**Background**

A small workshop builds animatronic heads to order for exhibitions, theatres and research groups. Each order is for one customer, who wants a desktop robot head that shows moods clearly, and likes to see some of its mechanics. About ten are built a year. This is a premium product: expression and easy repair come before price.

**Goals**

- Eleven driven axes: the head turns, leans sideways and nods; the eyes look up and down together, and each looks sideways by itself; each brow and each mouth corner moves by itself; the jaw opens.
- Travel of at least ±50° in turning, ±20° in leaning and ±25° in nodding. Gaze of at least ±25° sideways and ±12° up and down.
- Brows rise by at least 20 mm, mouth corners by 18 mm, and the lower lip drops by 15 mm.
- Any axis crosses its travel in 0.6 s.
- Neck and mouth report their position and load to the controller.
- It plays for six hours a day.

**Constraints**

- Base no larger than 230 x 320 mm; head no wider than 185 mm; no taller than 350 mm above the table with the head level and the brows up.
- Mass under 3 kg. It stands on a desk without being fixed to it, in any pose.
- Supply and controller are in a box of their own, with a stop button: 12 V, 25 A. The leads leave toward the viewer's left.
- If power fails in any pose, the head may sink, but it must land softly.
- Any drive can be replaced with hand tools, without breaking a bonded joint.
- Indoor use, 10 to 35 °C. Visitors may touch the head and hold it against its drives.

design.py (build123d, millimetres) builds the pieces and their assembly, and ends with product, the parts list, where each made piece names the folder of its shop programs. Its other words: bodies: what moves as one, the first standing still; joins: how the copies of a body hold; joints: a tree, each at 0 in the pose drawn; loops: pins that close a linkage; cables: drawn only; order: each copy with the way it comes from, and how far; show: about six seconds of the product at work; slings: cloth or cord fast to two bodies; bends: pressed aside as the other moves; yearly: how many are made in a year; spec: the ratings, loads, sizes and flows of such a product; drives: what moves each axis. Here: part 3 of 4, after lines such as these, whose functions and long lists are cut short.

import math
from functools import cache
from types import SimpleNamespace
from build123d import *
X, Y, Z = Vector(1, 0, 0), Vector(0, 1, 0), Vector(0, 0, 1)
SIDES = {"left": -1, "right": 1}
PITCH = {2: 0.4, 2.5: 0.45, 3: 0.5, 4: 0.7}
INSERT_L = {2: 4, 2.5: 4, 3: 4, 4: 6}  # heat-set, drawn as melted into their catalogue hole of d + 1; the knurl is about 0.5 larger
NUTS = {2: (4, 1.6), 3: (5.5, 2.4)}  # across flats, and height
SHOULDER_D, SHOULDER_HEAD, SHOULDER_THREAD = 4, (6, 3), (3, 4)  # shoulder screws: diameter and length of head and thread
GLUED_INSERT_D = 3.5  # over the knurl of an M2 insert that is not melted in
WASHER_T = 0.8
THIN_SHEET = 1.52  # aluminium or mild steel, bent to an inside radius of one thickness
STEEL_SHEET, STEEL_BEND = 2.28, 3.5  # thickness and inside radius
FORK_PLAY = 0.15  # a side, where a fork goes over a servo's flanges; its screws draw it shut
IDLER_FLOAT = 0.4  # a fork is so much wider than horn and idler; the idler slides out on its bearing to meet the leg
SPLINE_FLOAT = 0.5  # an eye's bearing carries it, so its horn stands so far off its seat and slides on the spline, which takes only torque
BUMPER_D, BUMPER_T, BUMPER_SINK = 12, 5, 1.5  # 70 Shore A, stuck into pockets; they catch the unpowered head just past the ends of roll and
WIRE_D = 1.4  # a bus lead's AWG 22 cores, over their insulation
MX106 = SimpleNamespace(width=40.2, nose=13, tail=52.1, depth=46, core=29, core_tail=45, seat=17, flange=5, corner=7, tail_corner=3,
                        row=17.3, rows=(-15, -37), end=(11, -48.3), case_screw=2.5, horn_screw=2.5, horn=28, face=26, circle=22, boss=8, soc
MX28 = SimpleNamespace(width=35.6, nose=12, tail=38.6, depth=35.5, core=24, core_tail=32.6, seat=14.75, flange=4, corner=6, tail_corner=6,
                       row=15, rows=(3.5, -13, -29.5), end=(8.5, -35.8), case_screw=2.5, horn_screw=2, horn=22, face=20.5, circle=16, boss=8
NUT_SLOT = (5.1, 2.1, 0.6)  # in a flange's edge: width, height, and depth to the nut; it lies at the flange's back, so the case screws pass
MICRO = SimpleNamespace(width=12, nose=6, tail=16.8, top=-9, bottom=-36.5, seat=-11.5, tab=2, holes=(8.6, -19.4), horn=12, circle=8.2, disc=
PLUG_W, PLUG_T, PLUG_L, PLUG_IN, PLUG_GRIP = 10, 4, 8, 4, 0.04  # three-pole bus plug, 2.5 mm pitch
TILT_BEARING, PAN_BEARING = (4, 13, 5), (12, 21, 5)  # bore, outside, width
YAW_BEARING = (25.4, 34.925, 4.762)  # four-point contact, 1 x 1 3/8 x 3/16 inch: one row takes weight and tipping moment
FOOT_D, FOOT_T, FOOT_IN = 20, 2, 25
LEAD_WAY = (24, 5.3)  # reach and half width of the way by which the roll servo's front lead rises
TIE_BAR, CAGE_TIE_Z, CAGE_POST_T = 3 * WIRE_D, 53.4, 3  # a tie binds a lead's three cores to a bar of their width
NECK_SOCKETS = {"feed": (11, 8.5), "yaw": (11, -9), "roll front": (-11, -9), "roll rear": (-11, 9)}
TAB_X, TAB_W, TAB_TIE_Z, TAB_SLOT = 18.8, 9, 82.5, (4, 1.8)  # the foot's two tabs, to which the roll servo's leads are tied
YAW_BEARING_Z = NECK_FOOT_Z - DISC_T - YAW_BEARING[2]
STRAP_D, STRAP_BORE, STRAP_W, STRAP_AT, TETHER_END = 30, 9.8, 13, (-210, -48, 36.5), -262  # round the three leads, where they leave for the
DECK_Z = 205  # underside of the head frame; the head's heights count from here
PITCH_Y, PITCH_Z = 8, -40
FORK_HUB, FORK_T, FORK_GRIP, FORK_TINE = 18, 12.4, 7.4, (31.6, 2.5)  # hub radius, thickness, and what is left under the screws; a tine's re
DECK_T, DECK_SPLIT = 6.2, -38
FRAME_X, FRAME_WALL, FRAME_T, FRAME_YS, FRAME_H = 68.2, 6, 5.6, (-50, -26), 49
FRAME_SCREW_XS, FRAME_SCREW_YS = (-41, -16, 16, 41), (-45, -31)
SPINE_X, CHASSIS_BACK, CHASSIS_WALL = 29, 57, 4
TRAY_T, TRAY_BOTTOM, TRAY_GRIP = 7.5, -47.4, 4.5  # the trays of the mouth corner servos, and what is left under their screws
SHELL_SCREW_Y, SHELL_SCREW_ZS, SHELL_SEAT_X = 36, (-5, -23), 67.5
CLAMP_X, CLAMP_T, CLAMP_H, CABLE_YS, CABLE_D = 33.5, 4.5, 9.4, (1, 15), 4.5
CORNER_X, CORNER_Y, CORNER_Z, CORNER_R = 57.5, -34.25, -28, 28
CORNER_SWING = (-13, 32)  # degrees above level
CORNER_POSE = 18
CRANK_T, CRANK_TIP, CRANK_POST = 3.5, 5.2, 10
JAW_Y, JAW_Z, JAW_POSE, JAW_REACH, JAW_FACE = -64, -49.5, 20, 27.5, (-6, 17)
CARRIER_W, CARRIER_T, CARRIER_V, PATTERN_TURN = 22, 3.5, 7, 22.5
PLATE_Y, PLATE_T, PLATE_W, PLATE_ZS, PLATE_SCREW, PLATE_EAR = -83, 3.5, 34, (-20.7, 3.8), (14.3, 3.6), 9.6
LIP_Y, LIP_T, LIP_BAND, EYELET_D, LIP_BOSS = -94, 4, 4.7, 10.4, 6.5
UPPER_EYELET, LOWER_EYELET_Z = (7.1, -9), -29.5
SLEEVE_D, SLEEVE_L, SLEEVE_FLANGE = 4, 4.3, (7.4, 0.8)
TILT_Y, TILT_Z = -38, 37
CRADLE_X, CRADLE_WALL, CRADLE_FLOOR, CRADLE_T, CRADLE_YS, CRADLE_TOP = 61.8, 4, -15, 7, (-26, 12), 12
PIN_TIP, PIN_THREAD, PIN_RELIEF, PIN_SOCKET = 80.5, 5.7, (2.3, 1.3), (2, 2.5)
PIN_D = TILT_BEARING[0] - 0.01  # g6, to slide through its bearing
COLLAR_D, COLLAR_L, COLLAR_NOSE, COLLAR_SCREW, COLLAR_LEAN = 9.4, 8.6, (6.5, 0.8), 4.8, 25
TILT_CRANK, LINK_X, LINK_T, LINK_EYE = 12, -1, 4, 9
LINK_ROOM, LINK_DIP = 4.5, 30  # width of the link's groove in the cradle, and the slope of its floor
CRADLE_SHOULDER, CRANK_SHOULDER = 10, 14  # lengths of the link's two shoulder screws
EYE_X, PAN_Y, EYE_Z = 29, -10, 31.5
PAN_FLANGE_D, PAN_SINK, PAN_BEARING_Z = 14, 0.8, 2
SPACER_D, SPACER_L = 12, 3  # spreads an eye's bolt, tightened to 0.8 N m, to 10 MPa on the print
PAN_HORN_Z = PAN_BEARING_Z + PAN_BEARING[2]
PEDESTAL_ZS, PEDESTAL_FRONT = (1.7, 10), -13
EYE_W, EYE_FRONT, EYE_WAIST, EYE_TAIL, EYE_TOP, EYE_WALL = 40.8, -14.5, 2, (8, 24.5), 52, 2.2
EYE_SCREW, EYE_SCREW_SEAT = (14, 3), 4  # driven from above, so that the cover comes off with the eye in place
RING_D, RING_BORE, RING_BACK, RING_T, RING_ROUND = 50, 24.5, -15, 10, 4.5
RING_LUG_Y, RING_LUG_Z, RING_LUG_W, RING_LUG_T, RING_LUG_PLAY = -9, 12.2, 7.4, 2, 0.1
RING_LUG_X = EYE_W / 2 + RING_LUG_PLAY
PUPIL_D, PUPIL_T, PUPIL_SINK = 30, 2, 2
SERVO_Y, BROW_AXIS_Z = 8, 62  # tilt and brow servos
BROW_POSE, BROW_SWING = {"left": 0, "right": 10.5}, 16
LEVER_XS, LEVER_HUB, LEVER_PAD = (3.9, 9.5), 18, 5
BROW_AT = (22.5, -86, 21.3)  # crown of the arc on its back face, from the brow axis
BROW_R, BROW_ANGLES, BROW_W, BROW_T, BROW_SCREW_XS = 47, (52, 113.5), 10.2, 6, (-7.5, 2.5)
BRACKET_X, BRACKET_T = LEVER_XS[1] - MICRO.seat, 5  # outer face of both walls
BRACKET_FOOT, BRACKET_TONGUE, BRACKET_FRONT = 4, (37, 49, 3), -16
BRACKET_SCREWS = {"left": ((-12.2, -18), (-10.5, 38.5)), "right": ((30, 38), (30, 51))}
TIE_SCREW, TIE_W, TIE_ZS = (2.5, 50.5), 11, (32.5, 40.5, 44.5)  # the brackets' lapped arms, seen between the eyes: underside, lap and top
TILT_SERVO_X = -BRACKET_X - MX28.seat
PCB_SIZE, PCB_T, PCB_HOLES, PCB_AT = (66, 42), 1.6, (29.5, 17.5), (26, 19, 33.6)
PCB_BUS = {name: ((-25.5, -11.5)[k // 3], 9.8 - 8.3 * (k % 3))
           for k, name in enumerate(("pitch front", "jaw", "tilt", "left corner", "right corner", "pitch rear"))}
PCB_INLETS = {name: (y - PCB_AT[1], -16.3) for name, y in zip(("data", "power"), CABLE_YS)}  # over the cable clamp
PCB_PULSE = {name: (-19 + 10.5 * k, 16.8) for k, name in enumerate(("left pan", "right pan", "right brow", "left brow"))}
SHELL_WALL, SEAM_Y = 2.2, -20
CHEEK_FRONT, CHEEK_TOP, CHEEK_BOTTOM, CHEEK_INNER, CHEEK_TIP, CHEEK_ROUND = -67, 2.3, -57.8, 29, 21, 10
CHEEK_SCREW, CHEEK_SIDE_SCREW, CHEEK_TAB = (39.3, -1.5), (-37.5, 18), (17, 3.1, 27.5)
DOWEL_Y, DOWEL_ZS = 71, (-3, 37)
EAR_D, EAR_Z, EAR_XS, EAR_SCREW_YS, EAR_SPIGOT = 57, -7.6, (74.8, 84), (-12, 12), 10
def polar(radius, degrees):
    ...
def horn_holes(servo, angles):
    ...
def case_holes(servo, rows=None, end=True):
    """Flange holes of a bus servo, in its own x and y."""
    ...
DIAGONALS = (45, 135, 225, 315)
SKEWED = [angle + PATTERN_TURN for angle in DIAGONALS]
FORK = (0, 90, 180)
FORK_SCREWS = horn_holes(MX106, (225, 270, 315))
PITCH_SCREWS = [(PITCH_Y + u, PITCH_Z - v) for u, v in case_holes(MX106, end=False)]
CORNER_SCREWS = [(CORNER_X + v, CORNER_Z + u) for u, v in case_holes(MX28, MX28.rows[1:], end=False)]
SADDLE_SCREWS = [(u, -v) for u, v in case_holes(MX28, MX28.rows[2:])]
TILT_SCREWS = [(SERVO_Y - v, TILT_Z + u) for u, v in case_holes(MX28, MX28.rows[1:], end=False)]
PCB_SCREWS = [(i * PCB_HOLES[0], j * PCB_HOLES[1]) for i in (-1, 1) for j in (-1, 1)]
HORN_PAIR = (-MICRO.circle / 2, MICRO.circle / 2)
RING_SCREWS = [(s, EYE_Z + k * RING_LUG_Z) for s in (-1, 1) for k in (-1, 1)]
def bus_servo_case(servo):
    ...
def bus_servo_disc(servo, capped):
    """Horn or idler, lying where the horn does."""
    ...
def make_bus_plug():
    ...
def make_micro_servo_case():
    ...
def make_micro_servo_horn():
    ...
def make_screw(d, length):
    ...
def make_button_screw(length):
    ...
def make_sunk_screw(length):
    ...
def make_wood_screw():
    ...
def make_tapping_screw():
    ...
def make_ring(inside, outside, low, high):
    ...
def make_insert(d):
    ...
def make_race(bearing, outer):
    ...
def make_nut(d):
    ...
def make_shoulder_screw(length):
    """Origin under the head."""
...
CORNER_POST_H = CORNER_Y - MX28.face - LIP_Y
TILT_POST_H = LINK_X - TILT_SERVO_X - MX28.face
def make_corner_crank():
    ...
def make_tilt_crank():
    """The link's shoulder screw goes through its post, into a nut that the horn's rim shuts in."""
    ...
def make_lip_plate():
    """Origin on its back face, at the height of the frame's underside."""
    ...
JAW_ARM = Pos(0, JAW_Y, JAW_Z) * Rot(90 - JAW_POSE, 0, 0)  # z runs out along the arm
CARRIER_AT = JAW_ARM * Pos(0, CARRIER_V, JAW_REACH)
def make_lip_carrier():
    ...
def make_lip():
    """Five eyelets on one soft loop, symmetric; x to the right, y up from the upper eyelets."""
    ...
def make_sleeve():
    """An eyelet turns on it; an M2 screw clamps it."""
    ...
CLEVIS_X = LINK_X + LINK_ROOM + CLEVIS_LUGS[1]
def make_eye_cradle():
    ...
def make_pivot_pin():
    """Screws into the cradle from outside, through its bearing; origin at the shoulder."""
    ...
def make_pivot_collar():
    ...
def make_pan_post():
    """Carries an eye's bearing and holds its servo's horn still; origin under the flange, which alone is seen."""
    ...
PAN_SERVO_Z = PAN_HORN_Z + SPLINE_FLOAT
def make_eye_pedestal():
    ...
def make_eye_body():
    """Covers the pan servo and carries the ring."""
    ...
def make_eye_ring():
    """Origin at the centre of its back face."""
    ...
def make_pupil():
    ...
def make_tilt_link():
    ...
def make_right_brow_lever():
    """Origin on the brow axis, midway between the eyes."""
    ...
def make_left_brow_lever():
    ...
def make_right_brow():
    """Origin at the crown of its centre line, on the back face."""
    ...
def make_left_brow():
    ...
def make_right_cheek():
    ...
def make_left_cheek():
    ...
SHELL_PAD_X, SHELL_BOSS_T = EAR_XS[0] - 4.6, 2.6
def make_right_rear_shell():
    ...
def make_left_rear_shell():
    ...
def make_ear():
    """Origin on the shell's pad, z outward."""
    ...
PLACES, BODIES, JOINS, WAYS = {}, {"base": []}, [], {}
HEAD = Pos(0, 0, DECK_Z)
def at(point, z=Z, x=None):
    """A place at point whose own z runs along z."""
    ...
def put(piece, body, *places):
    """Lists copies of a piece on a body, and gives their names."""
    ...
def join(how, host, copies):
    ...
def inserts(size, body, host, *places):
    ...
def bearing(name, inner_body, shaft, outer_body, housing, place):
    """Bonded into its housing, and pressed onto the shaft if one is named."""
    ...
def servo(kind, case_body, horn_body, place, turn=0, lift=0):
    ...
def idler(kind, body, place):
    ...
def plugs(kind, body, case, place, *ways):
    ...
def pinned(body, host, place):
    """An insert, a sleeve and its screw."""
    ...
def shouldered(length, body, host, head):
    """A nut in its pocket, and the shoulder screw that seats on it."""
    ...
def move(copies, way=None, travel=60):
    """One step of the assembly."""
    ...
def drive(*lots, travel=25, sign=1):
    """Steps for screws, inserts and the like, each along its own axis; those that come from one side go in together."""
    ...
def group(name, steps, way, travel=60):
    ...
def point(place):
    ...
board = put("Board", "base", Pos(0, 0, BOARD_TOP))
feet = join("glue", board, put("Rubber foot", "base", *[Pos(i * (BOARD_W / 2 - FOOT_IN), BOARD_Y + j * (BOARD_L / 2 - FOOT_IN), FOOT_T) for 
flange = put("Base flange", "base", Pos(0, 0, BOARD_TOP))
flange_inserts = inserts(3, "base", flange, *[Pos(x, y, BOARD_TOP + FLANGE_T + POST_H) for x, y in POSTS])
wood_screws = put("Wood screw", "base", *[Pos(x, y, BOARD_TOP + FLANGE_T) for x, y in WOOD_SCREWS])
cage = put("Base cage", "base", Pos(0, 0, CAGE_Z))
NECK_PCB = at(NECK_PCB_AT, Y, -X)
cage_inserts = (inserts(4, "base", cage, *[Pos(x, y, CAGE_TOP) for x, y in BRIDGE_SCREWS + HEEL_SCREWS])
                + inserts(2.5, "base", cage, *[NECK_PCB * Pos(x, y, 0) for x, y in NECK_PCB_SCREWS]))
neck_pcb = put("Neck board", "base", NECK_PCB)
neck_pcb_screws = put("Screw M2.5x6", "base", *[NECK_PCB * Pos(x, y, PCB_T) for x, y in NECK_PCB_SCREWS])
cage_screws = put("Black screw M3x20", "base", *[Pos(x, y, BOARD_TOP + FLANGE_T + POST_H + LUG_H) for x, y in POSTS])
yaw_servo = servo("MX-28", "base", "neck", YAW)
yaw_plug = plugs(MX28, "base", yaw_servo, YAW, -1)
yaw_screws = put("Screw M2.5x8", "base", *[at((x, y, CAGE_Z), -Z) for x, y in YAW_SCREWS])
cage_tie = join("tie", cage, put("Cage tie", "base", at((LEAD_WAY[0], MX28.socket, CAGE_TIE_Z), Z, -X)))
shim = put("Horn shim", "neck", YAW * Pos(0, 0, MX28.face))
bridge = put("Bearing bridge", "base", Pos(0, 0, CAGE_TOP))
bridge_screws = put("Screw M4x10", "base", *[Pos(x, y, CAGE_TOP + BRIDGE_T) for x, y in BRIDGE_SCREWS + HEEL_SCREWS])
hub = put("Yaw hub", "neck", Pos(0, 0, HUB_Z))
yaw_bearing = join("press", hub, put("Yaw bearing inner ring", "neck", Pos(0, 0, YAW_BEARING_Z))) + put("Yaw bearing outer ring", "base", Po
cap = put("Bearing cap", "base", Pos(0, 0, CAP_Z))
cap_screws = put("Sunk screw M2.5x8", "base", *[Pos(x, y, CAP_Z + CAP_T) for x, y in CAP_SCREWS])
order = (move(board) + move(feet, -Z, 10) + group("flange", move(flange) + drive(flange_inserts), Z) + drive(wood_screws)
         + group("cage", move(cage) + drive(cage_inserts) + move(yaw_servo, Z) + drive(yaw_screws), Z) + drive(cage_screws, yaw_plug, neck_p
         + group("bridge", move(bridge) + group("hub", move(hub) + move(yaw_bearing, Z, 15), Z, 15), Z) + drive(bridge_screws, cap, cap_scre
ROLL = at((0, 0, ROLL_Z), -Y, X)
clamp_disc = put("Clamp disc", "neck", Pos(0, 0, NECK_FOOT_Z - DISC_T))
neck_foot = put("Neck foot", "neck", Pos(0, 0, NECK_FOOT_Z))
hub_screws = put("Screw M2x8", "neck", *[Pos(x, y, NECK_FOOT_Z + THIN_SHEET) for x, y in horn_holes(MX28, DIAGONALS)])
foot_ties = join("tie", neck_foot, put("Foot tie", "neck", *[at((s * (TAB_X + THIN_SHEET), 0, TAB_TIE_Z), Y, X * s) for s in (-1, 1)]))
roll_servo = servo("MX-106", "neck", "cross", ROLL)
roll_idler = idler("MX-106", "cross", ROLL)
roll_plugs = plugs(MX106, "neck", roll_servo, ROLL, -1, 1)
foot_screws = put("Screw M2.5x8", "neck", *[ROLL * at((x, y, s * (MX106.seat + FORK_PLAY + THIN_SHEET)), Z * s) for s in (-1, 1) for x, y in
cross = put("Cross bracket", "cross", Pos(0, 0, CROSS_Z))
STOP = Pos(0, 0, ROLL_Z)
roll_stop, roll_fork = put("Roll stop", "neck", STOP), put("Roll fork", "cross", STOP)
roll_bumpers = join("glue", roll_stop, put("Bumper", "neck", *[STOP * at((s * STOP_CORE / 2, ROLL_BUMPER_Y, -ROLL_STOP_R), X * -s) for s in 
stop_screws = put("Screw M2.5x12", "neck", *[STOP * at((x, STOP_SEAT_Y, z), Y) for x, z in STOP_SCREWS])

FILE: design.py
roll_fork_screws = put("Screw M2.5x10", "cross", *[STOP * at((x, FORK_Y + FORK_GRIP, z), Y) for x, z in FORK_SCREWS])


def fork_screws(piece, body, kind, place, sheet, turn):
    seats = {-1: -kind.face - IDLER_FLOAT - sheet, 1: kind.face + sheet}
    return put(piece, body, *[place * Rot(0, 0, turn) * at((x, y, z), Z * s) for s, z in seats.items() for x, y in horn_holes(kind, FORK)])


roll_screws = fork_screws("Button screw M2.5x5", "cross", MX106, ROLL, STEEL_SHEET, 0)  # low heads clear the jaw servo while the bumpers give
order += (drive(clamp_disc, neck_foot, hub_screws) + group("roll servo", move(roll_servo) + drive(roll_idler, roll_plugs), Z) + drive(foot_screws)
          + [{"put": cage_tie + foot_ties, "in_place": "tied"}]
          + group("roll stop", move(roll_stop) + drive(roll_bumpers, travel=10, sign=-1), Y, 30) + drive(stop_screws)
          + move(cross, Z, 40) + drive(roll_screws) + move(roll_fork, Y, 30) + drive(roll_fork_screws))

# Chassis with the pitch and mouth corner servos
PITCH_SERVO = HEAD * at((0, PITCH_Y, PITCH_Z), X, -Y)
chassis = put("Chassis", "head", HEAD)
chassis_inserts = (inserts(4, "head", chassis, *[HEAD * Pos(x, FRAME_SCREW_YS[1], 0) for x in FRAME_SCREW_XS])
                   + inserts(3, "head", chassis, *[HEAD * Pos(x, y, 0) for name in SIDES for x, y in BRACKET_SCREWS[name]],
                             *[HEAD * at((s * SHELL_SEAT_X, SHELL_SCREW_Y, z), X * s) for s in (-1, 1) for z in SHELL_SCREW_ZS],
                             HEAD * at((CLAMP_X, sum(CABLE_YS) / 2, -CLAMP_H / 2), X)))
pitch_bumpers = join("glue", chassis, put("Bumper", "head", *[HEAD * place for place in PITCH_BUMPERS]))
pitch_servo = servo("MX-106", "head", "cross", PITCH_SERVO)
pitch_idler = idler("MX-106", "cross", PITCH_SERVO)
pitch_plugs = plugs(MX106, "head", pitch_servo, PITCH_SERVO, -1, 1)
pitch_case_screws = put("Screw M2.5x10", "head", *[HEAD * at((s * (PITCH_SEAT + CHASSIS_WALL), y, z), X * s) for s in (-1, 1) for y, z in PITCH_SCREWS])
pitch_screws = fork_screws("Screw M2.5x5", "cross", MX106, PITCH_SERVO, STEEL_SHEET, 0)
PITCH_AXIS = HEAD * Pos(0, PITCH_Y, PITCH_Z)
pitch_stop = put("Pitch stop", "cross", PITCH_AXIS)
back_bumper = join("glue", pitch_stop, put("Bumper", "cross", PITCH_AXIS * BACK_PAD))
pitch_stop_screws = put("Screw M2.5x10", "cross", *[PITCH_AXIS * at((-FORK_Y - FORK_GRIP, y, z), -X) for y, z in BACK_SCREWS])
steps = move(chassis) + drive(chassis_inserts) + drive(pitch_bumpers, travel=10, sign=-1)
corner_servos, corner_plugs, lip_pins, CORNERS = {}, {}, [], {}
for name, s in SIDES.items():
    body = f"{name} corner"
    CORNERS[name] = place = HEAD * at((s * CORNER_X, CORNER_Y, CORNER_Z), -Y, Z * -s)
    turn = -90 - s * CORNER_POSE
    arm = place * Rot(0, 0, turn) * Pos(0, 0, MX28.face)
    corner_servos[name] = unit = servo("MX-28", "head", body, place, turn)
    corner_plugs[name] = plugs(MX28, "head", unit, place, s)
    lever = put("Corner crank", body, arm)
    insert, pin = pinned(body, lever, arm * Pos(CORNER_R, 0, CORNER_POST_H))
    lip_pins.append(pin)
    steps += (group(body, move(unit) + drive(corner_plugs[name]) + move(lever, -Y, 15) + drive(insert)
                    + drive(put("Screw M2x6", body, *[arm * Pos(x, y, CRANK_T) for x, y in horn_holes(MX28, DIAGONALS)])), -Y)
              + drive(put("Button screw M2.5x10", "head", *[HEAD * at((s * x, CORNER_WALL_Y + TRAY_GRIP, z), Y) for x, z in CORNER_SCREWS]), travel=14))
steps += group("pitch servo", move(pitch_servo) + drive(pitch_idler, pitch_plugs), -Z) + drive(pitch_case_screws)
order += (group("chassis", steps, Z) + drive(pitch_screws)
          + group("pitch stop", move(pitch_stop) + drive(back_bumper, travel=10, sign=-1), -X, 30) + drive(pitch_stop_screws))

# Face bar with the jaw
JAW_SERVO = HEAD * at((0, JAW_Y, JAW_Z), X, -Y)
SADDLE = HEAD * Pos(0, JAW_Y, -DECK_T - THIN_SHEET)
face_bar = put("Face bar", "head", HEAD)
bar_inserts = inserts(4, "head", face_bar, *[HEAD * Pos(x, FRAME_SCREW_YS[0], 0) for x in FRAME_SCREW_XS],
                      *[HEAD * at((s * x, y, z), -Y) for s in (-1, 1) for (x, z), y in ((PLATE_SCREW, PLATE_Y), (CHEEK_SCREW, CHEEK_FRONT + SHELL_WALL))])
saddle = put("Jaw saddle", "head", SADDLE)
clinch_nuts = join("press", saddle, put("Clinch nut", "head", *[SADDLE * at((x, y, 0), -Z) for x, y in horn_holes(MX28, SKEWED)]))
saddle_screws = put("Screw M2.5x10", "head", *[HEAD * Pos(x, JAW_Y + y, 0) for x, y in horn_holes(MX28, SKEWED)])
jaw_turn = -90 - JAW_POSE
jaw_servo = servo("MX-28", "head", "jaw", JAW_SERVO, jaw_turn)
jaw_idler = idler("MX-28", "jaw", JAW_SERVO * Rot(0, 0, jaw_turn))
jaw_plug = plugs(MX28, "head", jaw_servo, JAW_SERVO, -1)
jaw_case_screws = put("Button screw M2.5x6", "head", *[HEAD * at((s * (MX28.seat + FORK_PLAY + THIN_SHEET), JAW_Y + u, JAW_Z + v), X * s) for s in (-1, 1) for u, v in SADDLE_SCREWS])
jaw_frame = put("Jaw frame", "jaw", HEAD * JAW_ARM * Pos(0, 0, JAW_REACH - THIN_SHEET))
jaw_screws = fork_screws("Screw M2x4", "jaw", MX28, JAW_SERVO, THIN_SHEET, jaw_turn)
carrier = put("Lip carrier", "jaw", HEAD * CARRIER_AT)
carrier_screws = put("Screw M2x8", "jaw", *[HEAD * CARRIER_AT * Pos(x, y, CARRIER_T) for x, y in horn_holes(MX28, SKEWED)])
carrier_nuts = put("Nut M2", "jaw", *[HEAD * CARRIER_AT * at((x, y, -THIN_SHEET), -Z) for x, y in horn_holes(MX28, SKEWED)])
carrier_insert, pin = pinned("jaw", carrier, HEAD * at((0, LIP_Y, LOWER_EYELET_Z), -Y))
lip_pins.append(pin)
head_frame = put("Head frame", "head", HEAD)
frame_inserts = inserts(4, "head", head_frame, *[HEAD * at((s * FRAME_X, *CHEEK_SIDE_SCREW), X * s) for s in (-1, 1)])
front_row, rear_row = ([put(piece, "head", *[HEAD * Pos(x, y, FRAME_T + lift) for x in FRAME_SCREW_XS]) for piece, lift in (("Washer M4", 0), ("Screw M4x12", WASHER_T))]
                       for y in FRAME_SCREW_YS)
jaw_steps = (move(saddle) + drive(clinch_nuts, travel=10) + group("jaw servo", move(jaw_servo) + drive(jaw_idler, jaw_plug), -Z) + drive(jaw_case_screws)
             + group("jaw frame", move(jaw_frame) + group("carrier", move(carrier) + drive(carrier_insert), WAYS[carrier[0]], 15) + drive(carrier_screws) + drive(carrier_nuts, travel=6), WAYS[jaw_frame[0]], 30)
             + drive(jaw_screws))

# Cradle and eyes
CRADLE = HEAD * Pos(0, TILT_Y, TILT_Z)
cradle = put("Eye cradle", "cradle", CRADLE)
link = put("Tilt link", "tilt link", CRADLE * at((LINK_X + (LINK_ROOM - LINK_T) / 2, 0, -TILT_CRANK), X, Y))
cradle_inserts, cradle_pin = shouldered(CRADLE_SHOULDER, "cradle", cradle, CRADLE * at((CLEVIS_X, 0, -TILT_CRANK), X, Y))
frame_steps, pivot_steps, eye_steps, pan_servos, EYES = move(head_frame) + drive(frame_inserts), [], [], {}, {}

for name, s in SIDES.items():
    cradle_inserts += join("press", cradle, put("Long insert M3", "cradle", CRADLE * at((s * CRADLE_X, 0, 0), X * s)))
    pin = put("Pivot pin", "cradle", CRADLE * at((s * CRADLE_X, 0, 0), X * s))
    rings = bearing("Tilt", "cradle", None, "head", head_frame, CRADLE * at((s * (FRAME_X - TILT_BEARING[2]), 0, 0), X * s))
    seat = CRADLE * at((s * FRAME_X, 0, 0), X * s, (0, *polar(1, 90 + COLLAR_LEAN)))
    collar = put("Pivot collar", "cradle", seat)
    grubs = put("Screw M2.5x4", "cradle", *[seat * at((k * (PIN_D / 2 + 4), 0, COLLAR_SCREW), X * k) for k in (-1, 1)])
    frame_steps += move(rings, X * s, 15)
    pivot_steps += drive(pin, collar, grubs)

    body = f"{name} eye"
    EYES[name] = eye = CRADLE * Pos(s * EYE_X, PAN_Y, CRADLE_FLOOR)
    pedestal, cover = put("Eye pedestal", body, eye), put("Eye body", body, eye)
    post = put("Pan post", "cradle", eye * Pos(0, 0, -PAN_SINK))
    rings = bearing("Pan", "cradle", post, body, pedestal, eye * Pos(0, 0, PAN_BEARING_Z))
    pan_servos[name] = unit = servo("Micro servo", body, "cradle", eye * at((0, 0, PAN_SERVO_Z), -Z, X), lift=SPLINE_FLOAT)
    tab_screws = put("Tapping screw", body, *[eye * Pos(0, -y, PAN_SERVO_Z - MICRO.seat + MICRO.tab) for y in MICRO.holes])
    horn_screws = put("Screw M2x10", "cradle", *[eye * at((x, 0, -PAN_SINK), -Z) for x in HORN_PAIR])
    cover_inserts = inserts(3, body, cover, *[eye * at((k * EYE_W / 2, RING_LUG_Y, z), X * k) for k, z in RING_SCREWS])
    cover_seats = [eye * Pos(k * EYE_SCREW[0], EYE_SCREW[1], PEDESTAL_ZS[1]) for k in (-1, 1)]
    pedestal_inserts = inserts(2, body, pedestal, *cover_seats)
    cover_screws = put("Screw M2x8", body, *[place * Pos(0, 0, EYE_SCREW_SEAT) for place in cover_seats])
    ring = put("Eye ring", body, eye * Pos(0, RING_BACK, EYE_Z))
    pupil = join("glue", ring, put("Pupil", body, eye * at((0, RING_BACK - RING_T + PUPIL_SINK, EYE_Z), Y)))
    ring_screws = put("Black screw M3x6", body, *[eye * at((k * (RING_LUG_X + RING_LUG_T), RING_LUG_Y, z), X * k) for k, z in RING_SCREWS])
    bolt = [put(piece, "cradle", eye * at((0, 0, -CRADLE_T - lift), -Z)) for piece, lift in (("Spacer", 0), ("Screw M4x16", SPACER_L))]
    eye_steps += group(body, move(pedestal) + drive(pedestal_inserts) + group(f"{body} post", move(post) + move(rings, Z, 15), -Z, 15) + move(unit, Z, 30) + drive(tab_screws, horn_screws, travel=35)
                       + group(f"{body} body", move(cover) + drive(cover_inserts), Z) + drive(cover_screws, travel=50)
                       + group(f"{body} ring", move(ring) + drive(pupil), -Y, 30) + drive(ring_screws), Z) + drive(*bolt)
order += (group("frame", frame_steps + group("face bar", move(face_bar) + drive(bar_inserts) + group("jaw", jaw_steps, -Z) + drive(saddle_screws), -Z) + drive(*front_row), Z)
          + drive(*rear_row)
          + group("cradle", move(cradle) + drive(cradle_inserts, travel=8) + move(link, Z, 20) + drive(cradle_pin, travel=14.5) + eye_steps, Z) + pivot_steps)

# Tilt drive, brows and face board
TILT_SERVO = HEAD * at((TILT_SERVO_X, SERVO_Y, TILT_Z), X, Z)
TILT_ARM = TILT_SERVO * Rot(0, 0, 180) * Pos(0, 0, MX28.face)
PCB = HEAD * at(PCB_AT, X, Y)
brackets = {name: put(f"{name.title()} servo bracket", "head", HEAD) for name in SIDES}
bracket_screws = {name: put("Screw M3x8", "head", *[HEAD * Pos(x, y, BRACKET_FOOT) for x, y in BRACKET_SCREWS[name]]) for name in SIDES}
tie_insert = inserts(4, "head", brackets["left"], HEAD * Pos(*TIE_SCREW, TIE_ZS[1]))
tie_screw = put("Screw M4x10", "head", HEAD * Pos(*TIE_SCREW, TIE_ZS[2]))
tilt_servo = servo("MX-28", "head", "tilt crank", TILT_SERVO, 180)
tilt_plug = plugs(MX28, "head", tilt_servo, TILT_SERVO, -1)
tilt_screws = put("Screw M2.5x10", "head", *[HEAD * at((BRACKET_T - BRACKET_X, y, z), X) for y, z in TILT_SCREWS])
tilt_crank = put("Tilt crank", "tilt crank", TILT_ARM)
tilt_nut, tilt_pin = shouldered(CRANK_SHOULDER, "tilt crank", tilt_crank, TILT_ARM * Pos(TILT_CRANK, 0, TILT_POST_H + LINK_ROOM))
tilt_crank_screws = put("Screw M2x6", "tilt crank", *[TILT_ARM * Pos(x, y, CRANK_T) for x, y in horn_holes(MX28, DIAGONALS)])
pcb_inserts = inserts(2.5, "head", brackets["right"], *[PCB * Pos(x, y, 0) for x, y in PCB_SCREWS])
pcb = put("Face board", "head", PCB)
pcb_screws = put("Screw M2.5x6", "head", *[PCB * Pos(x, y, PCB_T) for x, y in PCB_SCREWS])
CLAMP = HEAD * Pos(CLAMP_X, sum(CABLE_YS) / 2, -CLAMP_H / 2)
clamp = put("Cable clamp", "head", CLAMP)
clamp_screw = put("Screw M3x8", "head", CLAMP * at((CLAMP_T, 0, 0), X))
order += (group("tilt drive", move(brackets["left"]) + drive(tie_insert) + group("tilt servo", move(tilt_servo) + drive(tilt_plug), -X) + drive(tilt_screws)
                + group("tilt crank", move(tilt_crank) + drive(tilt_nut, travel=8), X, 25) + drive(tilt_crank_screws), Z, 80)
          + drive(bracket_screws["left"], tilt_pin)
          + group("right bracket", move(brackets["right"]) + drive(pcb_inserts), Z, 80) + drive(bracket_screws["right"], tie_screw, pcb, pcb_screws) + move(clamp, X, 20) + drive(clamp_screw))
brow_servos = {}
for name, s in SIDES.items():
    body = f"{name} brow"
    swing = HEAD * Pos(0, SERVO_Y, BROW_AXIS_Z) * Rot(-BROW_POSE[name], 0, 0)
    crown = swing * Pos(s * BROW_AT[0], *BROW_AT[1:])
    place = HEAD * at((s * LEVER_XS[1], SERVO_Y, BROW_AXIS_Z), X * -s, Z * -s)
    brow_servos[name] = unit = servo("Micro servo", "head", body, place, s * BROW_POSE[name])
    lever, brow = put(f"{name.title()} brow lever", body, swing), put(f"{name.title()} brow", body, crown)
    brow_inserts = join("glue", brow, put("Glued insert M2", body, *[crown * at((s * u, 0, -0.4), Y) for u in BROW_SCREW_XS]))
    brow_screws = put("Screw M2x8", body, *[crown * at((s * u, LEVER_PAD, -0.4), Y) for u in BROW_SCREW_XS])
    lever_screws = put("Screw M2x8", body, *[swing * at((s * LEVER_XS[0], 0, v), X * -s) for v in HORN_PAIR])
    order += (group(body, move(brow) + drive(brow_inserts) + move(lever, Y, 15) + drive(brow_screws) + move(unit, X * s, 15) + drive(lever_screws), Z, 50)
              + drive(put("Tapping screw", "head", *[place * at((0, y, MICRO.seat - MICRO.tab), -Z) for y in MICRO.holes])))

# Face and shells
lip_plate = put("Lip plate", "head", HEAD * Pos(0, PLATE_Y, 0))
plate_steps = move(lip_plate)
for s in (-1, 1):
    insert, pin = pinned("head", lip_plate, HEAD * at((s * UPPER_EYELET[0], LIP_Y, UPPER_EYELET[1]), -Y))
    plate_steps += drive(insert)
    lip_pins.append(pin)
order += group("lip plate", plate_steps, -Y, 30) + drive(put("Screw M4x10", "head", *[HEAD * at((s * PLATE_SCREW[0], PLATE_Y - PLATE_T, PLATE_SCREW[1]), -Y) for s in (-1, 1)]))
for name, s in SIDES.items():
    order += (move(put(f"{name.title()} cheek", "head", HEAD), -Y, 80)
              + drive(put("Screw M4x8", "head", HEAD * at((s * CHEEK_SCREW[0], CHEEK_FRONT, CHEEK_SCREW[1]), -Y), HEAD * at((s * (FRAME_X + CHEEK_TAB[1]), *CHEEK_SIDE_SCREW), X * s))))
lip = put("Lip", "head", HEAD * at((0, LIP_Y - (SLEEVE_L - LIP_T) / 2, UPPER_EYELET[1]), -Y, X))
order += drive(lip, [pin[0] for pin in lip_pins], [pin[1] for pin in lip_pins])
for name, s in SIDES.items():
    shell = put(f"{name.title()} rear shell", "head", HEAD)
    pad = HEAD * at((s * EAR_XS[0], 0, EAR_Z), X * s, Y)
    ear = put("Ear", "head", pad)
    ear_inserts = inserts(3, "head", ear, *[pad * at((y, 0, 0), -Z) for y in EAR_SCREW_YS])
    ear_screws = put("Screw M3x8", "head", *[pad * at((y, 0, SHELL_PAD_X - EAR_XS[0]), -Z) for y in EAR_SCREW_YS])
    steps = move(shell) + group(f"{name} ear", move(ear) + drive(ear_inserts), X * s, 20) + drive(ear_screws)
    if name == "left":
        steps += drive(join("glue", shell, put("Dowel", "head", *[HEAD * at((-6, DOWEL_Y, z), X) for z in DOWEL_ZS])))
    order += group(f"{name} shell", steps, X * s, 100) + drive(put("Screw M3x8", "head", *[HEAD * at((s * (SHELL_SEAT_X + SHELL_BOSS_T), SHELL_SCREW_Y, z), X * s) for z in SHELL_SCREW_ZS]))
order += [{"put": put("Cable strap", "base", at(STRAP_AT, X, (0, *polar(1, -40)))), "in_place": "wound"}]


# ---------------------------------------------------------------- cables

def cable(d, *stations):
    """A black cable through stations (body, point) or (body, point, direction); points on the head count from the frame's underside."""
    points = [Vector(p) + Z * (0 if body in ("base", "neck") else DECK_Z) for body, p, *_ in stations]
    legs = [(b - a).normalized() for a, b in zip(points, points[1:])]
    ways = [Vector(way[0]) if way else a + b for (_, _, *way), a, b in zip(stations, [legs[0], *legs], [*legs, legs[-1]])]
    return {"d": d, "finish": "black rubber", "through": [[s[0], [round(v, 2) for v in p], [round(v, 3) for v in w.normalized()]] for s, p, w in zip(stations, points, ways)]}


def three_wires(d, *stations):
    """Ground, 12 V and data side by side; each station is (body, point, step from wire to wire), and may add a direction."""
    return [cable(d, *[(body, Vector(p) + Vector(step) * k, *way) for body, p, step, *way in stations]) for k in (-1, 0, 1)]


def ribbon(d, first, last, stations):
    """Three cores that don't twist between their keyed plugs; first and last are the steps from pole to pole. A station may add the way they lie side by side."""
    through = cable(d, *stations)["through"]
    ways, steps = [Vector(way) for *_, way in through], [first]
    for a, b, station in zip(ways, ways[1:], stations[1:]):
        step = steps[-1] - (a + b) * (steps[-1].dot(b) / (1 + a.dot(b)))
        steps.append((station[3] * step.dot(station[3]) if station[3:] else step).normalized() * d)
    steps[-1] = last * math.copysign(1, steps[-1].dot(last))
    return [{"d": d, "finish": "black rubber", "through": [[body, [round(v, 2) for v in Vector(p) + step * k], way] for (body, p, way), step in zip(through, steps)]} for k in (-1, 0, 1)]


def bus_lead(step, *stations):
    return ribbon(WIRE_D, step, POLE_Y, stations)


def pulse_lead(*stations):
    return ribbon(CORE_D, Z * CORE_D, POLE_Y, stations)


def neck_lead(step, *stations):
    return ribbon(WIRE_D, step, POLE_X, stations)


def plug_end(copy):
    """Where the wires leave a bus plug."""
    place = PLACES["Bus plug"][int(copy.rpartition("-")[2]) - 1]
    return (place * Pos(0, 0, PLUG_L)).position


def from_plug(copy):
    return "head", plug_end(copy) - Z * DECK_Z, WAYS[copy]


def to_board(spot, height):
    return "head", (PCB_AT[0] + PCB_T + height, PCB_AT[1] + spot[0], PCB_AT[2] + spot[1]), -X


def to_neck_board(name, height):
    """As to_board(), on the neck board."""
    return "base", (NECK_PCB * Pos(*NECK_SOCKETS[name], PCB_T + height)).position, -Y


def to_foot_tie(plug, s):
    """From a plug of the roll servo, in a half turn down its side, through the tie on the foot; the left lead leaves forward, the right one backward."""
    (x, y, z), tie = plug_end(plug), s * (TAB_X + THIN_SHEET + WIRE_D / 2)
    r, far, start = (z - TAB_TIE_Z) / 2, x + s * LEAD_BEND, y - s * LEAD_BEND
    half = [("neck", ((far + tie + (far - tie) * v) / 2, start - s * r * u, z - r + r * v), ((tie - far) * u / 2, -s * r * v, -r * u), Vector(0, -s * u, v))
            for u, v in (polar(1, a) for a in range(90, -91, -45))]
    return [("neck", (x, y, z), X * s), *half, ("neck", (tie, s * 4, TAB_TIE_Z), Y * s, Z)]


def clamped(y):
    """From the end of a thick cable's jacket down through the cable clamp."""
    return [("head", (CLAMP_X, y, z), -Z) for z in (1, -CLAMP_H - 1)]


def inlet_cores(name, d, pitch, height):
    """Two cores from there, in a quarter and a half turn, to the poles of a keyed inlet."""
    _, (x, y, z), way = to_board(PCB_INLETS[name], height)
    r, far = (z - CORE_BEND) / 2, PCB_AT[0] + PCB_T + POWER_H + 0.5
    quarter = [((CLAMP_X + CORE_BEND - u, v), (v, 0, u), d) for u, v in (polar(CORE_BEND, a) for a in (0, 45, 90))]
    half = [((far + u, z - r + v), (-v, 0, u), pitch) for u, v in (polar(r, a) for a in range(-90, 90, 45))]
    return [cable(d, *[("head", (u, y + s * gap / 2, v), heading) for (u, v), heading, gap in [*quarter, *half, ((x, z), way, pitch)]]) for s in (-1, 1)]


def tether(y, z, end, *step):
    """The last stations of a lead: through the strap, y and z off its centre, and on toward the controller at the height end."""
    return [("base", (x, STRAP_AT[1] + y, height), *step, -X) for x, height in ((STRAP_AT[0], STRAP_AT[2] + z), (TETHER_END, end))]


def micro_lead(body, x, y, z):
    return body, (x, y + MICRO.tail, z), Y


POWER_D, FEED_D, CORE_D = 1.85, 1.7, 1.2  # over the insulation of AWG 16, 18 and 26
BUS_H, PULSE_H, POWER_H, FEED_H = 8, 12, 18, 17  # mated plugs above their board
CORE_BEND = 6  # radius of the thick cables' cores above the clamp
LEAD_BEND = 6.5  # and of the roll servo's leads at their plugs
PAN_LEAD_Z, BROW_LEAD_X = TILT_Z + CRADLE_FLOOR + PAN_SERVO_Z - MICRO.bottom - 4, LEVER_XS[1] - MICRO.bottom - 4
POLE_X, POLE_Y, POLE_Z = X * 2.5, Y * 2.5, Z * 2.5

CABLES = [
    # 12 V to the face board
    *inlet_cores("power", POWER_D, 5, POWER_H),
    cable(CABLE_D, *clamped(CABLE_YS[1]), ("head", (28.5, 29.5, -34)), ("head", (4.5, 42.5, -39.5)), ("head", (-26, 36, -50)), ("head", (-39, 16, -71)),
          ("base", (-52, 4, 102)), ("base", (-73, -1, 81)), ("base", (-110, -12, 58)), ("base", (-148, -28, 41)), ("base", (-182, -41, 36)), *tether(2.4, -0.5, 24)),
    # shielded bus line to the face board
    *inlet_cores("data", CORE_D, 2.5, PULSE_H),
    cable(CABLE_D, *clamped(CABLE_YS[0]), ("head", (36, 1, -33.5), (0, -0.15, -1)), ("head", (33.5, -15, -51), (-0.25, -1, -0.2)), ("head", (24.5, -36, -56), (-0.25, -0.75, -0.55)), ("head", (21.5, -45, -68)),
          ("base", (14, -47, 118)), ("base", (-1, -48, 98.5)), ("base", (-22, -49, 83)), ("base", (-54, -50, 70)), ("base", (-90, -50, 57)), ("base", (-144, -50, 45)),
          *tether(-1.3, 2.1, 49)),
    # neck feed, round the cage to the neck board
    *three_wires(FEED_D, ("base", to_neck_board("feed", FEED_H)[1], X * 3, Y), ("base", (-23, 62, 52), (0, -1.8, 0), -X), ("base", (-34, 48, 56), (-1.6, 0, 1), -Y), ("base", (-28, 18, 56.5), Z * 1.8), ("base", (-33.5, -2, 58), Z * 1.8),
                 ("base", (-35, -17, 60), Z * 1.8), ("base", (-44, -27, 62.5), Z * 2), ("base", (-61, -33, 63), (0, 1, 2)), ("base", (-85, -38, 56), (0, 1, 2)), ("base", (-121, -44, 42), (0, 1, 2)), ("base", (-156, -48, 34), (0, 1, 1.6)),
                 *tether(-1.9, -2.7, 42, (0, -1.4, 1))),
    # neck board to the yaw servo
    *neck_lead(POLE_Y, ("base", plug_end(yaw_plug[0]), -X), ("base", (-29, -14, 44), (-1, 0.2, 0.1)), ("base", (-36, -5, 47.5), (0, 1, 0.4)), ("base", (-30, 11, 51.5)), ("base", (-22.5, 26, 51), (0, 1, -0.3)),
               ("base", (-28.5, 42, 41.5)), ("base", (-19.5, 49.5, 34.5), X), to_neck_board("yaw", BUS_H)),
    # and twice to the roll servo; between its ties the front lead's loop is 20 longer than the end of the yaw needs
    *neck_lead(POLE_Z, *to_foot_tie(roll_plugs[0], -1), ("neck", (-24.5, -19, 81.5)), ("neck", (-20.5, -36, 84.5)), ("neck", (-1, -43, 84.5), (1, 0, -0.2)),
               ("base", (17, -39, 76.5)), ("base", (22, -24, 70), (0.1, 1, -0.1)), *[("base", (LEAD_WAY[0] - WIRE_D / 2, MX28.socket, z), -Z, Y) for z in (61, CAGE_TIE_Z - 2)],
               ("base", (19, -11, 44), (-0.9, 1, -0.4)), ("base", (15.2, 0, 43), Y), ("base", (15.2, 18, 43), Y),
               ("base", (22.8, 30, 40.5), (0.1, 1, -0.2)), ("base", (27.5, 43.5, 37)), ("base", (20, 49.5, 34), -X), to_neck_board("roll front", BUS_H)),
    *neck_lead(POLE_Z, *to_foot_tie(roll_plugs[1], 1), ("neck", (24.5, 19, 78)), ("neck", (10, 30, 77.5)), ("neck", (-18, 30, 80)),
               ("neck", (-35, 24, 80)), ("base", (-38, 31, 73)), ("base", (-24, 41, 70)), ("base", (-2, 50, 66.5)), ("base", (9, 50.5, 59.5), (0.3, 0, -1)), to_neck_board("roll rear", BUS_H)),
    # bus leads in the head
    *bus_lead(POLE_Z, from_plug(pitch_plugs[1]), ("head", (-2, -18.5, -1), Z), ("head", (6, -18.5, 7), X), ("head", (34, -18.5, 8)), ("head", (50, -12.5, 25)), ("head", (44, -9, 40)),
              to_board(PCB_BUS["pitch front"], BUS_H)),
    *bus_lead(POLE_Z, from_plug(pitch_plugs[0]), ("head", (-3, 33.5, -2), Z), ("head", (2.5, 39, 10.5)), ("head", (9, 57.5, 16)), ("head", (20, 59.5, 18.5), X), ("head", (40.5, 54, 22)), ("head", (51, 32, 26)),
              ("head", (47, 12, 26.8)), to_board(PCB_BUS["pitch rear"], BUS_H)),
    *bus_lead(POLE_Z, from_plug(jaw_plug[0]), ("head", (-1, -30, -28)), ("head", (2, -19.5, -6), Z), ("head", (12, -20.5, 4.5), X), ("head", (38, -20, 5)), ("head", (52.5, -13.5, 21)), ("head", (47.5, -6.5, 33.5)),
              to_board(PCB_BUS["jaw"], BUS_H)),
    *bus_lead(POLE_Y, from_plug(tilt_plug[0]), ("head", (-38.7, 13.5, 12), -Y), ("head", (-36, -10, 11)), ("head", (-24, -19, 11.5), X), ("head", (28, -19, 12)), ("head", (43.5, -15.5, 18.5)), ("head", (44, -10, 23.5)),
              to_board(PCB_BUS["tilt"], BUS_H)),
    *bus_lead(POLE_X, from_plug(corner_plugs["left"][0]), ("head", (-42.5, -25, -50.5), Y), ("head", (-44, -11, -49)), ("head", (-46, -5.5, -25)), ("head", (-45, -10, 0)), ("head", (-28, -22.5, 4)),
              ("head", (0, -23.7, 3), X), ("head", (26, -23.7, 2.5), X), ("head", (46, -22, 4)), ("head", (57, -8, 20)), ("head", (48, 6, 41)), to_board(PCB_BUS["left corner"], BUS_H)),
    *bus_lead(POLE_X, from_plug(corner_plugs["right"][0]), ("head", (42.5, -25, -50.5), Y), ("head", (44, -11, -49)), ("head", (48, -4, -25)), ("head", (55, 5, 10)), ("head", (52, 7, 32)),
              to_board(PCB_BUS["right corner"], BUS_H)),
    # micro servo leads
    *pulse_lead(micro_lead("left eye", -EYE_X, TILT_Y + PAN_Y, PAN_LEAD_Z), ("left eye", (-EYE_X, -22, PAN_LEAD_Z), Y), ("head", (-24, -13, 52)), ("head", (-12, -15, 36)), ("head", (8, -18.5, 35)),
                ("head", (26, -19, 44)), ("head", (47, -14, 49)), ("head", (51.5, -6, 50), Y), ("head", (45.5, 0, 50.4), -X), to_board(PCB_PULSE["left pan"], PULSE_H)),
    *pulse_lead(micro_lead("right eye", EYE_X, TILT_Y + PAN_Y, PAN_LEAD_Z), ("right eye", (EYE_X, -22, PAN_LEAD_Z), Y), ("head", (36, -10, 63)), ("head", (52, -6, 58)), ("head", (57, 4, 52)),
                ("head", (50, 10.5, 50)), to_board(PCB_PULSE["right pan"], PULSE_H)),
    *pulse_lead(micro_lead("head", BROW_LEAD_X, SERVO_Y, BROW_AXIS_Z), ("head", (49, 32.5, 60.5), X), ("head", (56, 26, 54)), ("head", (49, 20.5, 50.5)), to_board(PCB_PULSE["right brow"], PULSE_H)),
    *pulse_lead(micro_lead("head", -BROW_LEAD_X, SERVO_Y, BROW_AXIS_Z), ("head", (-36, 44, 62)), ("head", (-18, 52, 63.5), X), ("head", (22, 52, 63.5), X), ("head", (46, 47, 56)), ("head", (53, 38, 52), -Y),
                ("head", (47, 32, 50.9), -X), to_board(PCB_PULSE["left brow"], PULSE_H)),
]


# ---------------------------------------------------------------- assembly

def copies(name, piece):
    return [place * piece for place in PLACES[name]]


if __name__ == "__main__":
    assembly = Compound(children=[
        *copies("Board", make_board()),  # Board
        *copies("Base flange", make_base_flange()),  # Base flange
        *copies("Base cage", make_base_cage()),  # Base cage
        *copies("Bearing bridge", make_bearing_bridge()),  # Bearing bridge
        *copies("Bearing cap", make_bearing_cap()),  # Bearing cap
        *copies("Neck board", make_neck_board()),  # Neck board
        *copies("Yaw hub", make_yaw_hub()),  # Yaw hub
        *copies("Horn shim", make_horn_shim()),  # Horn shim
        *copies("Clamp disc", make_clamp_disc()),  # Clamp disc
        *copies("Neck foot", make_neck_foot()),  # Neck foot
        *copies("Roll stop", make_roll_stop()),  # Roll stop
        *copies("Roll fork", make_roll_fork()),  # Roll fork
        *copies("Cross bracket", make_cross_bracket()),  # Cross bracket
        *copies("Pitch stop", make_pitch_stop()),  # Pitch stop
        *copies("Chassis", make_chassis()),  # Chassis
        *copies("Cable clamp", make_cable_clamp()),  # Cable clamp
        *copies("Face bar", make_face_bar()),  # Face bar
        *copies("Head frame", make_head_frame()),  # Head frame
        *copies("Jaw saddle", make_jaw_saddle()),  # Jaw saddle
        *copies("Jaw frame", make_jaw_frame()),  # Jaw frame
        *copies("Lip carrier", make_lip_carrier()),  # Lip carrier
        *copies("Lip plate", make_lip_plate()),  # Lip plate
        *copies("Corner crank", make_corner_crank()),  # Corner crank
        *copies("Lip", make_lip()),  # Lip
        *copies("Sleeve", make_sleeve()),  # Sleeve
        *copies("Eye cradle", make_eye_cradle()),  # Eye cradle
        *copies("Pivot pin", make_pivot_pin()),  # Pivot pin
        *copies("Pivot collar", make_pivot_collar()),  # Pivot collar
        *copies("Pan post", make_pan_post()),  # Pan post
        *copies("Eye pedestal", make_eye_pedestal()),  # Eye pedestal
        *copies("Eye body", make_eye_body()),  # Eye body
        *copies("Eye ring", make_eye_ring()),  # Eye ring
        *copies("Pupil", make_pupil()),  # Pupil
        *copies("Tilt crank", make_tilt_crank()),  # Tilt crank
        *copies("Tilt link", make_tilt_link()),  # Tilt link

        *copies("Left servo bracket", make_left_servo_bracket()),  # Left servo bracket
        *copies("Right servo bracket", make_right_servo_bracket()),  # Right servo bracket
        *copies("Face board", make_face_board()),  # Face board
        *copies("Left brow lever", make_left_brow_lever()),  # Left brow lever
        *copies("Right brow lever", make_right_brow_lever()),  # Right brow lever
        *copies("Left brow", make_left_brow()),  # Left brow
        *copies("Right brow", make_right_brow()),  # Right brow
        *copies("Left cheek", make_left_cheek()),  # Left cheek
        *copies("Right cheek", make_right_cheek()),  # Right cheek
        *copies("Left rear shell", make_left_rear_shell()),  # Left rear shell
        *copies("Right rear shell", make_right_rear_shell()),  # Right rear shell
        *copies("Ear", make_ear()),  # Ear
        *copies("MX-106 case", bus_servo_case(MX106)),  # MX-106 case
        *copies("MX-106 horn", bus_servo_disc(MX106, True)),  # MX-106 horn
        *copies("MX-106 idler", bus_servo_disc(MX106, False)),  # MX-106 idler
        *copies("MX-28 case", bus_servo_case(MX28)),  # MX-28 case
        *copies("MX-28 horn", bus_servo_disc(MX28, True)),  # MX-28 horn
        *copies("MX-28 idler", bus_servo_disc(MX28, False)),  # MX-28 idler
        *copies("Micro servo case", make_micro_servo_case()),  # Micro servo case
        *copies("Micro servo horn", make_micro_servo_horn()),  # Micro servo horn
        *copies("Bus plug", make_bus_plug()),  # Bus plug
        *copies("Cable strap", make_cable_strap()),  # Cable strap
        *copies("Cage tie", make_cable_tie(CAGE_POST_T)),  # Cage tie
        *copies("Foot tie", make_cable_tie(THIN_SHEET)),  # Foot tie
        *copies("Yaw bearing inner ring", make_race(YAW_BEARING, False)),  # Yaw bearing inner ring
        *copies("Yaw bearing outer ring", make_race(YAW_BEARING, True)),  # Yaw bearing outer ring
        *copies("Tilt bearing inner ring", make_race(TILT_BEARING, False)),  # Tilt bearing inner ring
        *copies("Tilt bearing outer ring", make_race(TILT_BEARING, True)),  # Tilt bearing outer ring
        *copies("Pan bearing inner ring", make_race(PAN_BEARING, False)),  # Pan bearing inner ring
        *copies("Pan bearing outer ring", make_race(PAN_BEARING, True)),  # Pan bearing outer ring
        *copies("Screw M2x4", make_screw(2, 4)),  # Screw M2x4
        *copies("Screw M2x6", make_screw(2, 6)),  # Screw M2x6
        *copies("Screw M2x8", make_screw(2, 8)),  # Screw M2x8
        *copies("Screw M2x10", make_screw(2, 10)),  # Screw M2x10
        *copies("Screw M2.5x4", make_screw(2.5, 4)),  # Screw M2.5x4
        *copies("Screw M2.5x5", make_screw(2.5, 5)),  # Screw M2.5x5
        *copies("Screw M2.5x6", make_screw(2.5, 6)),  # Screw M2.5x6
        *copies("Screw M2.5x8", make_screw(2.5, 8)),  # Screw M2.5x8
        *copies("Screw M2.5x10", make_screw(2.5, 10)),  # Screw M2.5x10
        *copies("Screw M2.5x12", make_screw(2.5, 12)),  # Screw M2.5x12
        *copies("Screw M3x8", make_screw(3, 8)),  # Screw M3x8
        *copies("Screw M4x8", make_screw(4, 8)),  # Screw M4x8
        *copies("Screw M4x10", make_screw(4, 10)),  # Screw M4x10
        *copies("Screw M4x12", make_screw(4, 12)),  # Screw M4x12
        *copies("Screw M4x16", make_screw(4, 16)),  # Screw M4x16
        *copies("Button screw M2.5x5", make_button_screw(5)),  # Button screw M2.5x5
        *copies("Button screw M2.5x6", make_button_screw(6)),  # Button screw M2.5x6
        *copies("Button screw M2.5x10", make_button_screw(10)),  # Button screw M2.5x10
        *copies("Sunk screw M2.5x8", make_sunk_screw(8)),  # Sunk screw M2.5x8
        *copies("Spacer", make_ring(4.3, SPACER_D, 0, SPACER_L)),  # Spacer
        *copies("Black screw M3x6", make_screw(3, 6)),  # Black screw M3x6
        *copies("Black screw M3x20", make_screw(3, 20)),  # Black screw M3x20
        *copies("Insert M2", make_insert(2)),  # Insert M2
        *copies("Glued insert M2", make_ring(2, GLUED_INSERT_D, -INSERT_L[2], 0)),  # Glued insert M2
        *copies("Insert M2.5", make_insert(2.5)),  # Insert M2.5
        *copies("Insert M3", make_insert(3)),  # Insert M3
        *copies("Long insert M3", make_ring(3, 4, -PIN_THREAD, 0)),  # Long insert M3
        *copies("Nut M2", make_nut(2)),  # Nut M2
        *copies("Nut M3", make_nut(3)),  # Nut M3
        *copies("Shoulder screw 4x10", make_shoulder_screw(CRADLE_SHOULDER)),  # Shoulder screw 4x10
        *copies("Shoulder screw 4x14", make_shoulder_screw(CRANK_SHOULDER)),  # Shoulder screw 4x14
        *copies("Insert M4", make_insert(4)),  # Insert M4
        *copies("Washer M4", make_ring(4.3, 9, 0, WASHER_T)),  # Washer M4
        *copies("Clinch nut", make_clinch_nut()),  # Clinch nut
        *copies("Tapping screw", make_tapping_screw()),  # Tapping screw
        *copies("Wood screw", make_wood_screw()),  # Wood screw
        *copies("Dowel", make_dowel()),  # Dowel
        *copies("Rubber foot", make_rubber_foot(FOOT_D, FOOT_T)),  # Rubber foot
        *copies("Bumper", make_rubber_foot(BUMPER_D, BUMPER_T)),  # Bumper
    ])


def made(material, finish, *names, **more):
    return {name: {"folder": name.lower().replace(" ", "_"), "material": material, "finish": finish, **more} for name in names}


def thread(d, start, end, male=False):
    return {"male": male, "d": d, "pitch": PITCH[d], "from": list(start), "to": list(end)}


def bus_servo_pieces(name, kind, unit, grams, horn_grams, idler):
    horn = [thread(kind.horn_screw, (x, y, kind.face), (x, y, kind.depth / 2 + 0.25)) for x, y in horn_holes(kind, range(0, 360, 45))]
    back = kind.seat - kind.flange
    nuts = [thread(kind.case_screw, (x, y, s * (back + NUT_SLOT[1])), (x, y, s * back)) for s in (-1, 1) for x, y in case_holes(kind)]
    return {f"{name} case": {"bought": unit, "finish": "#101216 plastic", "material": "PA6-GF30", "grams": grams - horn_grams, "threads": nuts},
            f"{name} horn": {"bought": unit, "finish": "aluminium", "material": "aluminium 6061-T6", "grams": horn_grams, "threads": horn},
            f"{name} idler": {"bought": idler, "finish": "aluminium", "material": "aluminium 6061-T6", "grams": horn_grams, "threads": horn}}


def hinge(name, on, moves, place, axis, limits=None):
    return {"name": name, "type": "hinge", "on": on, "moves": moves, "at": point(place), "axis": list(axis), **({"range": list(limits)} if limits else {})}


def driven(joint, unit, rated, peak, speed):
    return {"joint": joint, "by": unit, "rated": rated, "peak": peak, "speed": speed, "brake": False}


BLACK, WHITE = "#1d1d1f plastic", "#ece6d6 plastic"
MICRO_SERVO = "metal gear micro servo MG92B 6 V 0.7 A 0.34 N m with 12 mm disc horn"
YAW_RING = "thin-section four-point contact ball bearing KAA10XL0 25.4x34.925x4.762"
SMALL_DRIVE, LARGE_DRIVE, MICRO_DRIVE = (0.5, 2.5, 330), (1.7, 8.4, 270), (0.1, 0.34, 500)  # a fifth to a third of stall, stall, degrees a second

product = {
    "name": "Animatronic expressive robot head",
    "yearly": 10,
    "pieces": {
        **made("oak", "oak", "Board"),
        **made("PETG", BLACK, "Base flange", "Base cage", "Roll stop", "Roll fork", "Pitch stop", "Chassis", "Cable clamp", "Face bar", "Head frame", "Lip carrier", "Lip plate", "Corner crank", "Eye cradle",
               "Eye pedestal", "Eye body", "Tilt crank", "Left servo bracket", "Right servo bracket", "Left brow lever", "Right brow lever"),
        **made("PLA", WHITE, "Left cheek", "Right cheek", "Left rear shell", "Right rear shell", "Ear"),
        **made("resin", WHITE, "Eye ring", "Left brow", "Right brow"),
        **made("aluminium 5052-H32", "#1a1a1c anodise", "Jaw saddle", "Jaw frame"),
        **made("mild steel S235", "blackened steel", "Neck foot", "Bearing cap"),
        **made("stainless steel 304", "stainless steel", "Clamp disc", "Horn shim"),
        **made("structural steel S355", "blackened steel", "Cross bracket"),
        **made("aluminium 6061-T6", "#1a1a1c anodise", "Bearing bridge"),
        **made("aluminium 7075-T6", "aluminium", "Yaw hub"),
        **made("stainless steel 303", "stainless steel", "Pivot pin", threads=[thread(3, (0, 0, -PIN_THREAD), (0, 0, -PIN_RELIEF[1]), True)]),
        **made("stainless steel 303", "stainless steel", "Pivot collar", "Pan post"),
        **made("brass C360", "brass", "Sleeve"),
        **made("silicone", "#c22a1e rubber", "Lip"),
        **made("acrylic", "#232325 plastic", "Pupil"),
        **made("acetal (POM)", BLACK, "Tilt link"),
        **made("FR4", "green", "Face board", "Neck board"),
        **bus_servo_pieces("MX-106", MX106, "servo Dynamixel MX-106T 12 V 5.2 A 8.4 N m, 225:1, with horn HN05-N102", 153, 7, "idler with bearing HN05-I101"),
        **bus_servo_pieces("MX-28", MX28, "servo Dynamixel MX-28T 12 V 1.4 A 2.5 N m, 193:1, with horn HN07-N101", 72, 4, "idler with bearing HN07-I101"),
        "Micro servo case": {"bought": MICRO_SERVO, "finish": "black plastic", "material": "PA6-GF30", "grams": 12.5},
        "Micro servo horn": {"bought": MICRO_SERVO, "finish": "aluminium", "material": "aluminium 6061-T6", "grams": 1.3,
                             "threads": [thread(2, (x, 0, 0), (x, 0, -MICRO.disc)) for x in HORN_PAIR]},
        "Bus plug": {"bought": "keyed plug Molex SPOX 5264, 3 poles", "finish": "white plastic", "material": "PA6", "grams": 0.4},
        "Cable strap": {"bought": "hook-and-loop strap 13 x 300", "finish": "black fabric", "material": "fabric", "grams": 3},
        **{name: {"bought": "cable tie 2.5 x 100", "finish": "black plastic", "material": "PA6", "grams": 0.1} for name in ("Cage tie", "Foot tie")},
        "Yaw bearing inner ring": {"bought": YAW_RING, "finish": "steel", "material": "bearing steel 100Cr6", "grams": 4},
        "Yaw bearing outer ring": {"bought": YAW_RING, "finish": "steel", "material": "bearing steel 100Cr6", "grams": 8},
        **{f"{name} bearing {ring} ring": {"bought": size} for name, size in (("Tilt", "BEARING 624"), ("Pan", "BEARING 6801")) for ring in ("inner", "outer")},
        **{name: {"bought": "ISO4762 " + name.split()[-1], "finish": "zinc steel"} for name in PLACES if name.startswith("Screw")},
        **{name: {"bought": "ISO4762 " + name.split()[-1], "finish": "blackened steel"} for name in PLACES if name.startswith("Black screw")},
        **{f"Insert M{d}": {"bought": f"INSERT M{d}x{length}"} for d, length in INSERT_L.items()},
        **{name: {"bought": "ISO7380 " + name.split()[-1], "finish": "zinc steel"} for name in PLACES if name.startswith("Button screw")},
        "Sunk screw M2.5x8": {"bought": "ISO10642 M2.5x8", "finish": "blackened steel"},
        "Glued insert M2": {"bought": f"knurled brass insert M2 x {INSERT_L[2]}, {GLUED_INSERT_D} outside", "finish": "brass", "material": "brass C360", "grams": 0.2,
                            "threads": [thread(2, (0, 0, 0), (0, 0, -INSERT_L[2]))]},
        "Long insert M3": {"bought": f"INSERT M3x{PIN_THREAD}"},
        **{f"Nut M{d}": {"bought": f"ISO4032 M{d}", "finish": "zinc steel"} for d in NUTS},
        **{f"Shoulder screw {SHOULDER_D}x{length}": {"bought": f"socket shoulder screw {SHOULDER_D} x {length}, thread M3 x 4, head 6 x 3", "finish": "stainless steel", "material": "stainless steel 303", "grams": grams,
                                                     "threads": [thread(SHOULDER_THREAD[0], (0, 0, -length - SHOULDER_THREAD[1]), (0, 0, -length), True)]}
           for length, grams in ((CRADLE_SHOULDER, 1.8), (CRANK_SHOULDER, 2.2))},
        "Spacer": {"bought": f"steel spacer washer 4.3 x {SPACER_D} x {SPACER_L}", "finish": "blackened steel", "material": "free-cutting steel 11SMnPb30", "grams": 2.3},
        "Washer M4": {"bought": "ISO7089 M4"},
        "Clinch nut": {"bought": "CLINCH M2.5"},
        "Tapping screw": {"bought": "TAPPING 2.2x6.5"},
        "Wood screw": {"bought": "WOOD 3.5x20", "finish": "stainless steel"},
        "Dowel": {"bought": "ISO2338 3x12"},
        "Rubber foot": {"bought": f"FOOT {FOOT_D}x{FOOT_T}"},
        "Bumper": {"bought": f"FOOT {BUMPER_D}x{BUMPER_T}"},
    },
    "bodies": BODIES,
    # Screws in horns, idlers, the bearing cap, collars and sleeves, the eyes' bolts, the pivot pins and the nuts go in with medium thread locker.
    "joins": JOINS,
    "joints": [
        hinge("neck yaw", "base", "neck", Pos(0, 0, YAW_BEARING_Z), Z, (-60, 60)),
        hinge("neck roll", "neck", "cross", ROLL, Y, (-25, 25)),
        hinge("neck pitch", "cross", "head", PITCH_SERVO, X, (-30, 30)),
        hinge("eye tilt", "head", "cradle", CRADLE, X, (-16, 16)),
        hinge("tilt crank", "head", "tilt crank", TILT_ARM, X),  # crank and link follow the cradle through the parallelogram
        hinge("tilt link", "tilt crank", "tilt link", HEAD * Pos(LINK_X + LINK_ROOM / 2, SERVO_Y, TILT_Z - TILT_CRANK), X),
        # The rings meet when both eyes turn inward by more than 12 degrees, so the controller limits their convergence.
        *[hinge(f"{name} eye pan", "cradle", f"{name} eye", EYES[name] * Pos(0, 0, PAN_HORN_Z), Z, (-30, 30)) for name in SIDES],
        *[hinge(f"{name} brow lift", "head", f"{name} brow", HEAD * Pos(s * LEVER_XS[1], SERVO_Y, BROW_AXIS_Z), -X, (-BROW_POSE[name], BROW_SWING - BROW_POSE[name])) for name, s in SIDES.items()],
        *[hinge(f"{name} mouth corner", "head", f"{name} corner", CORNERS[name] * Pos(0, 0, MX28.face), Y * s, [end - CORNER_POSE for end in CORNER_SWING]) for name, s in SIDES.items()],
        hinge("jaw", "head", "jaw", JAW_SERVO, X, (0, 30)),
    ],
    "loops": [{"between": ["tilt link", "cradle"], "at": point(CRADLE * Pos(LINK_X + LINK_ROOM / 2, 0, -TILT_CRANK)), "axis": list(X)}],
    "slings": [[lip[0], "head", "jaw"]],
    "bends": [[lip[0], copy] for pin in lip_pins[:2] for copy in pin],
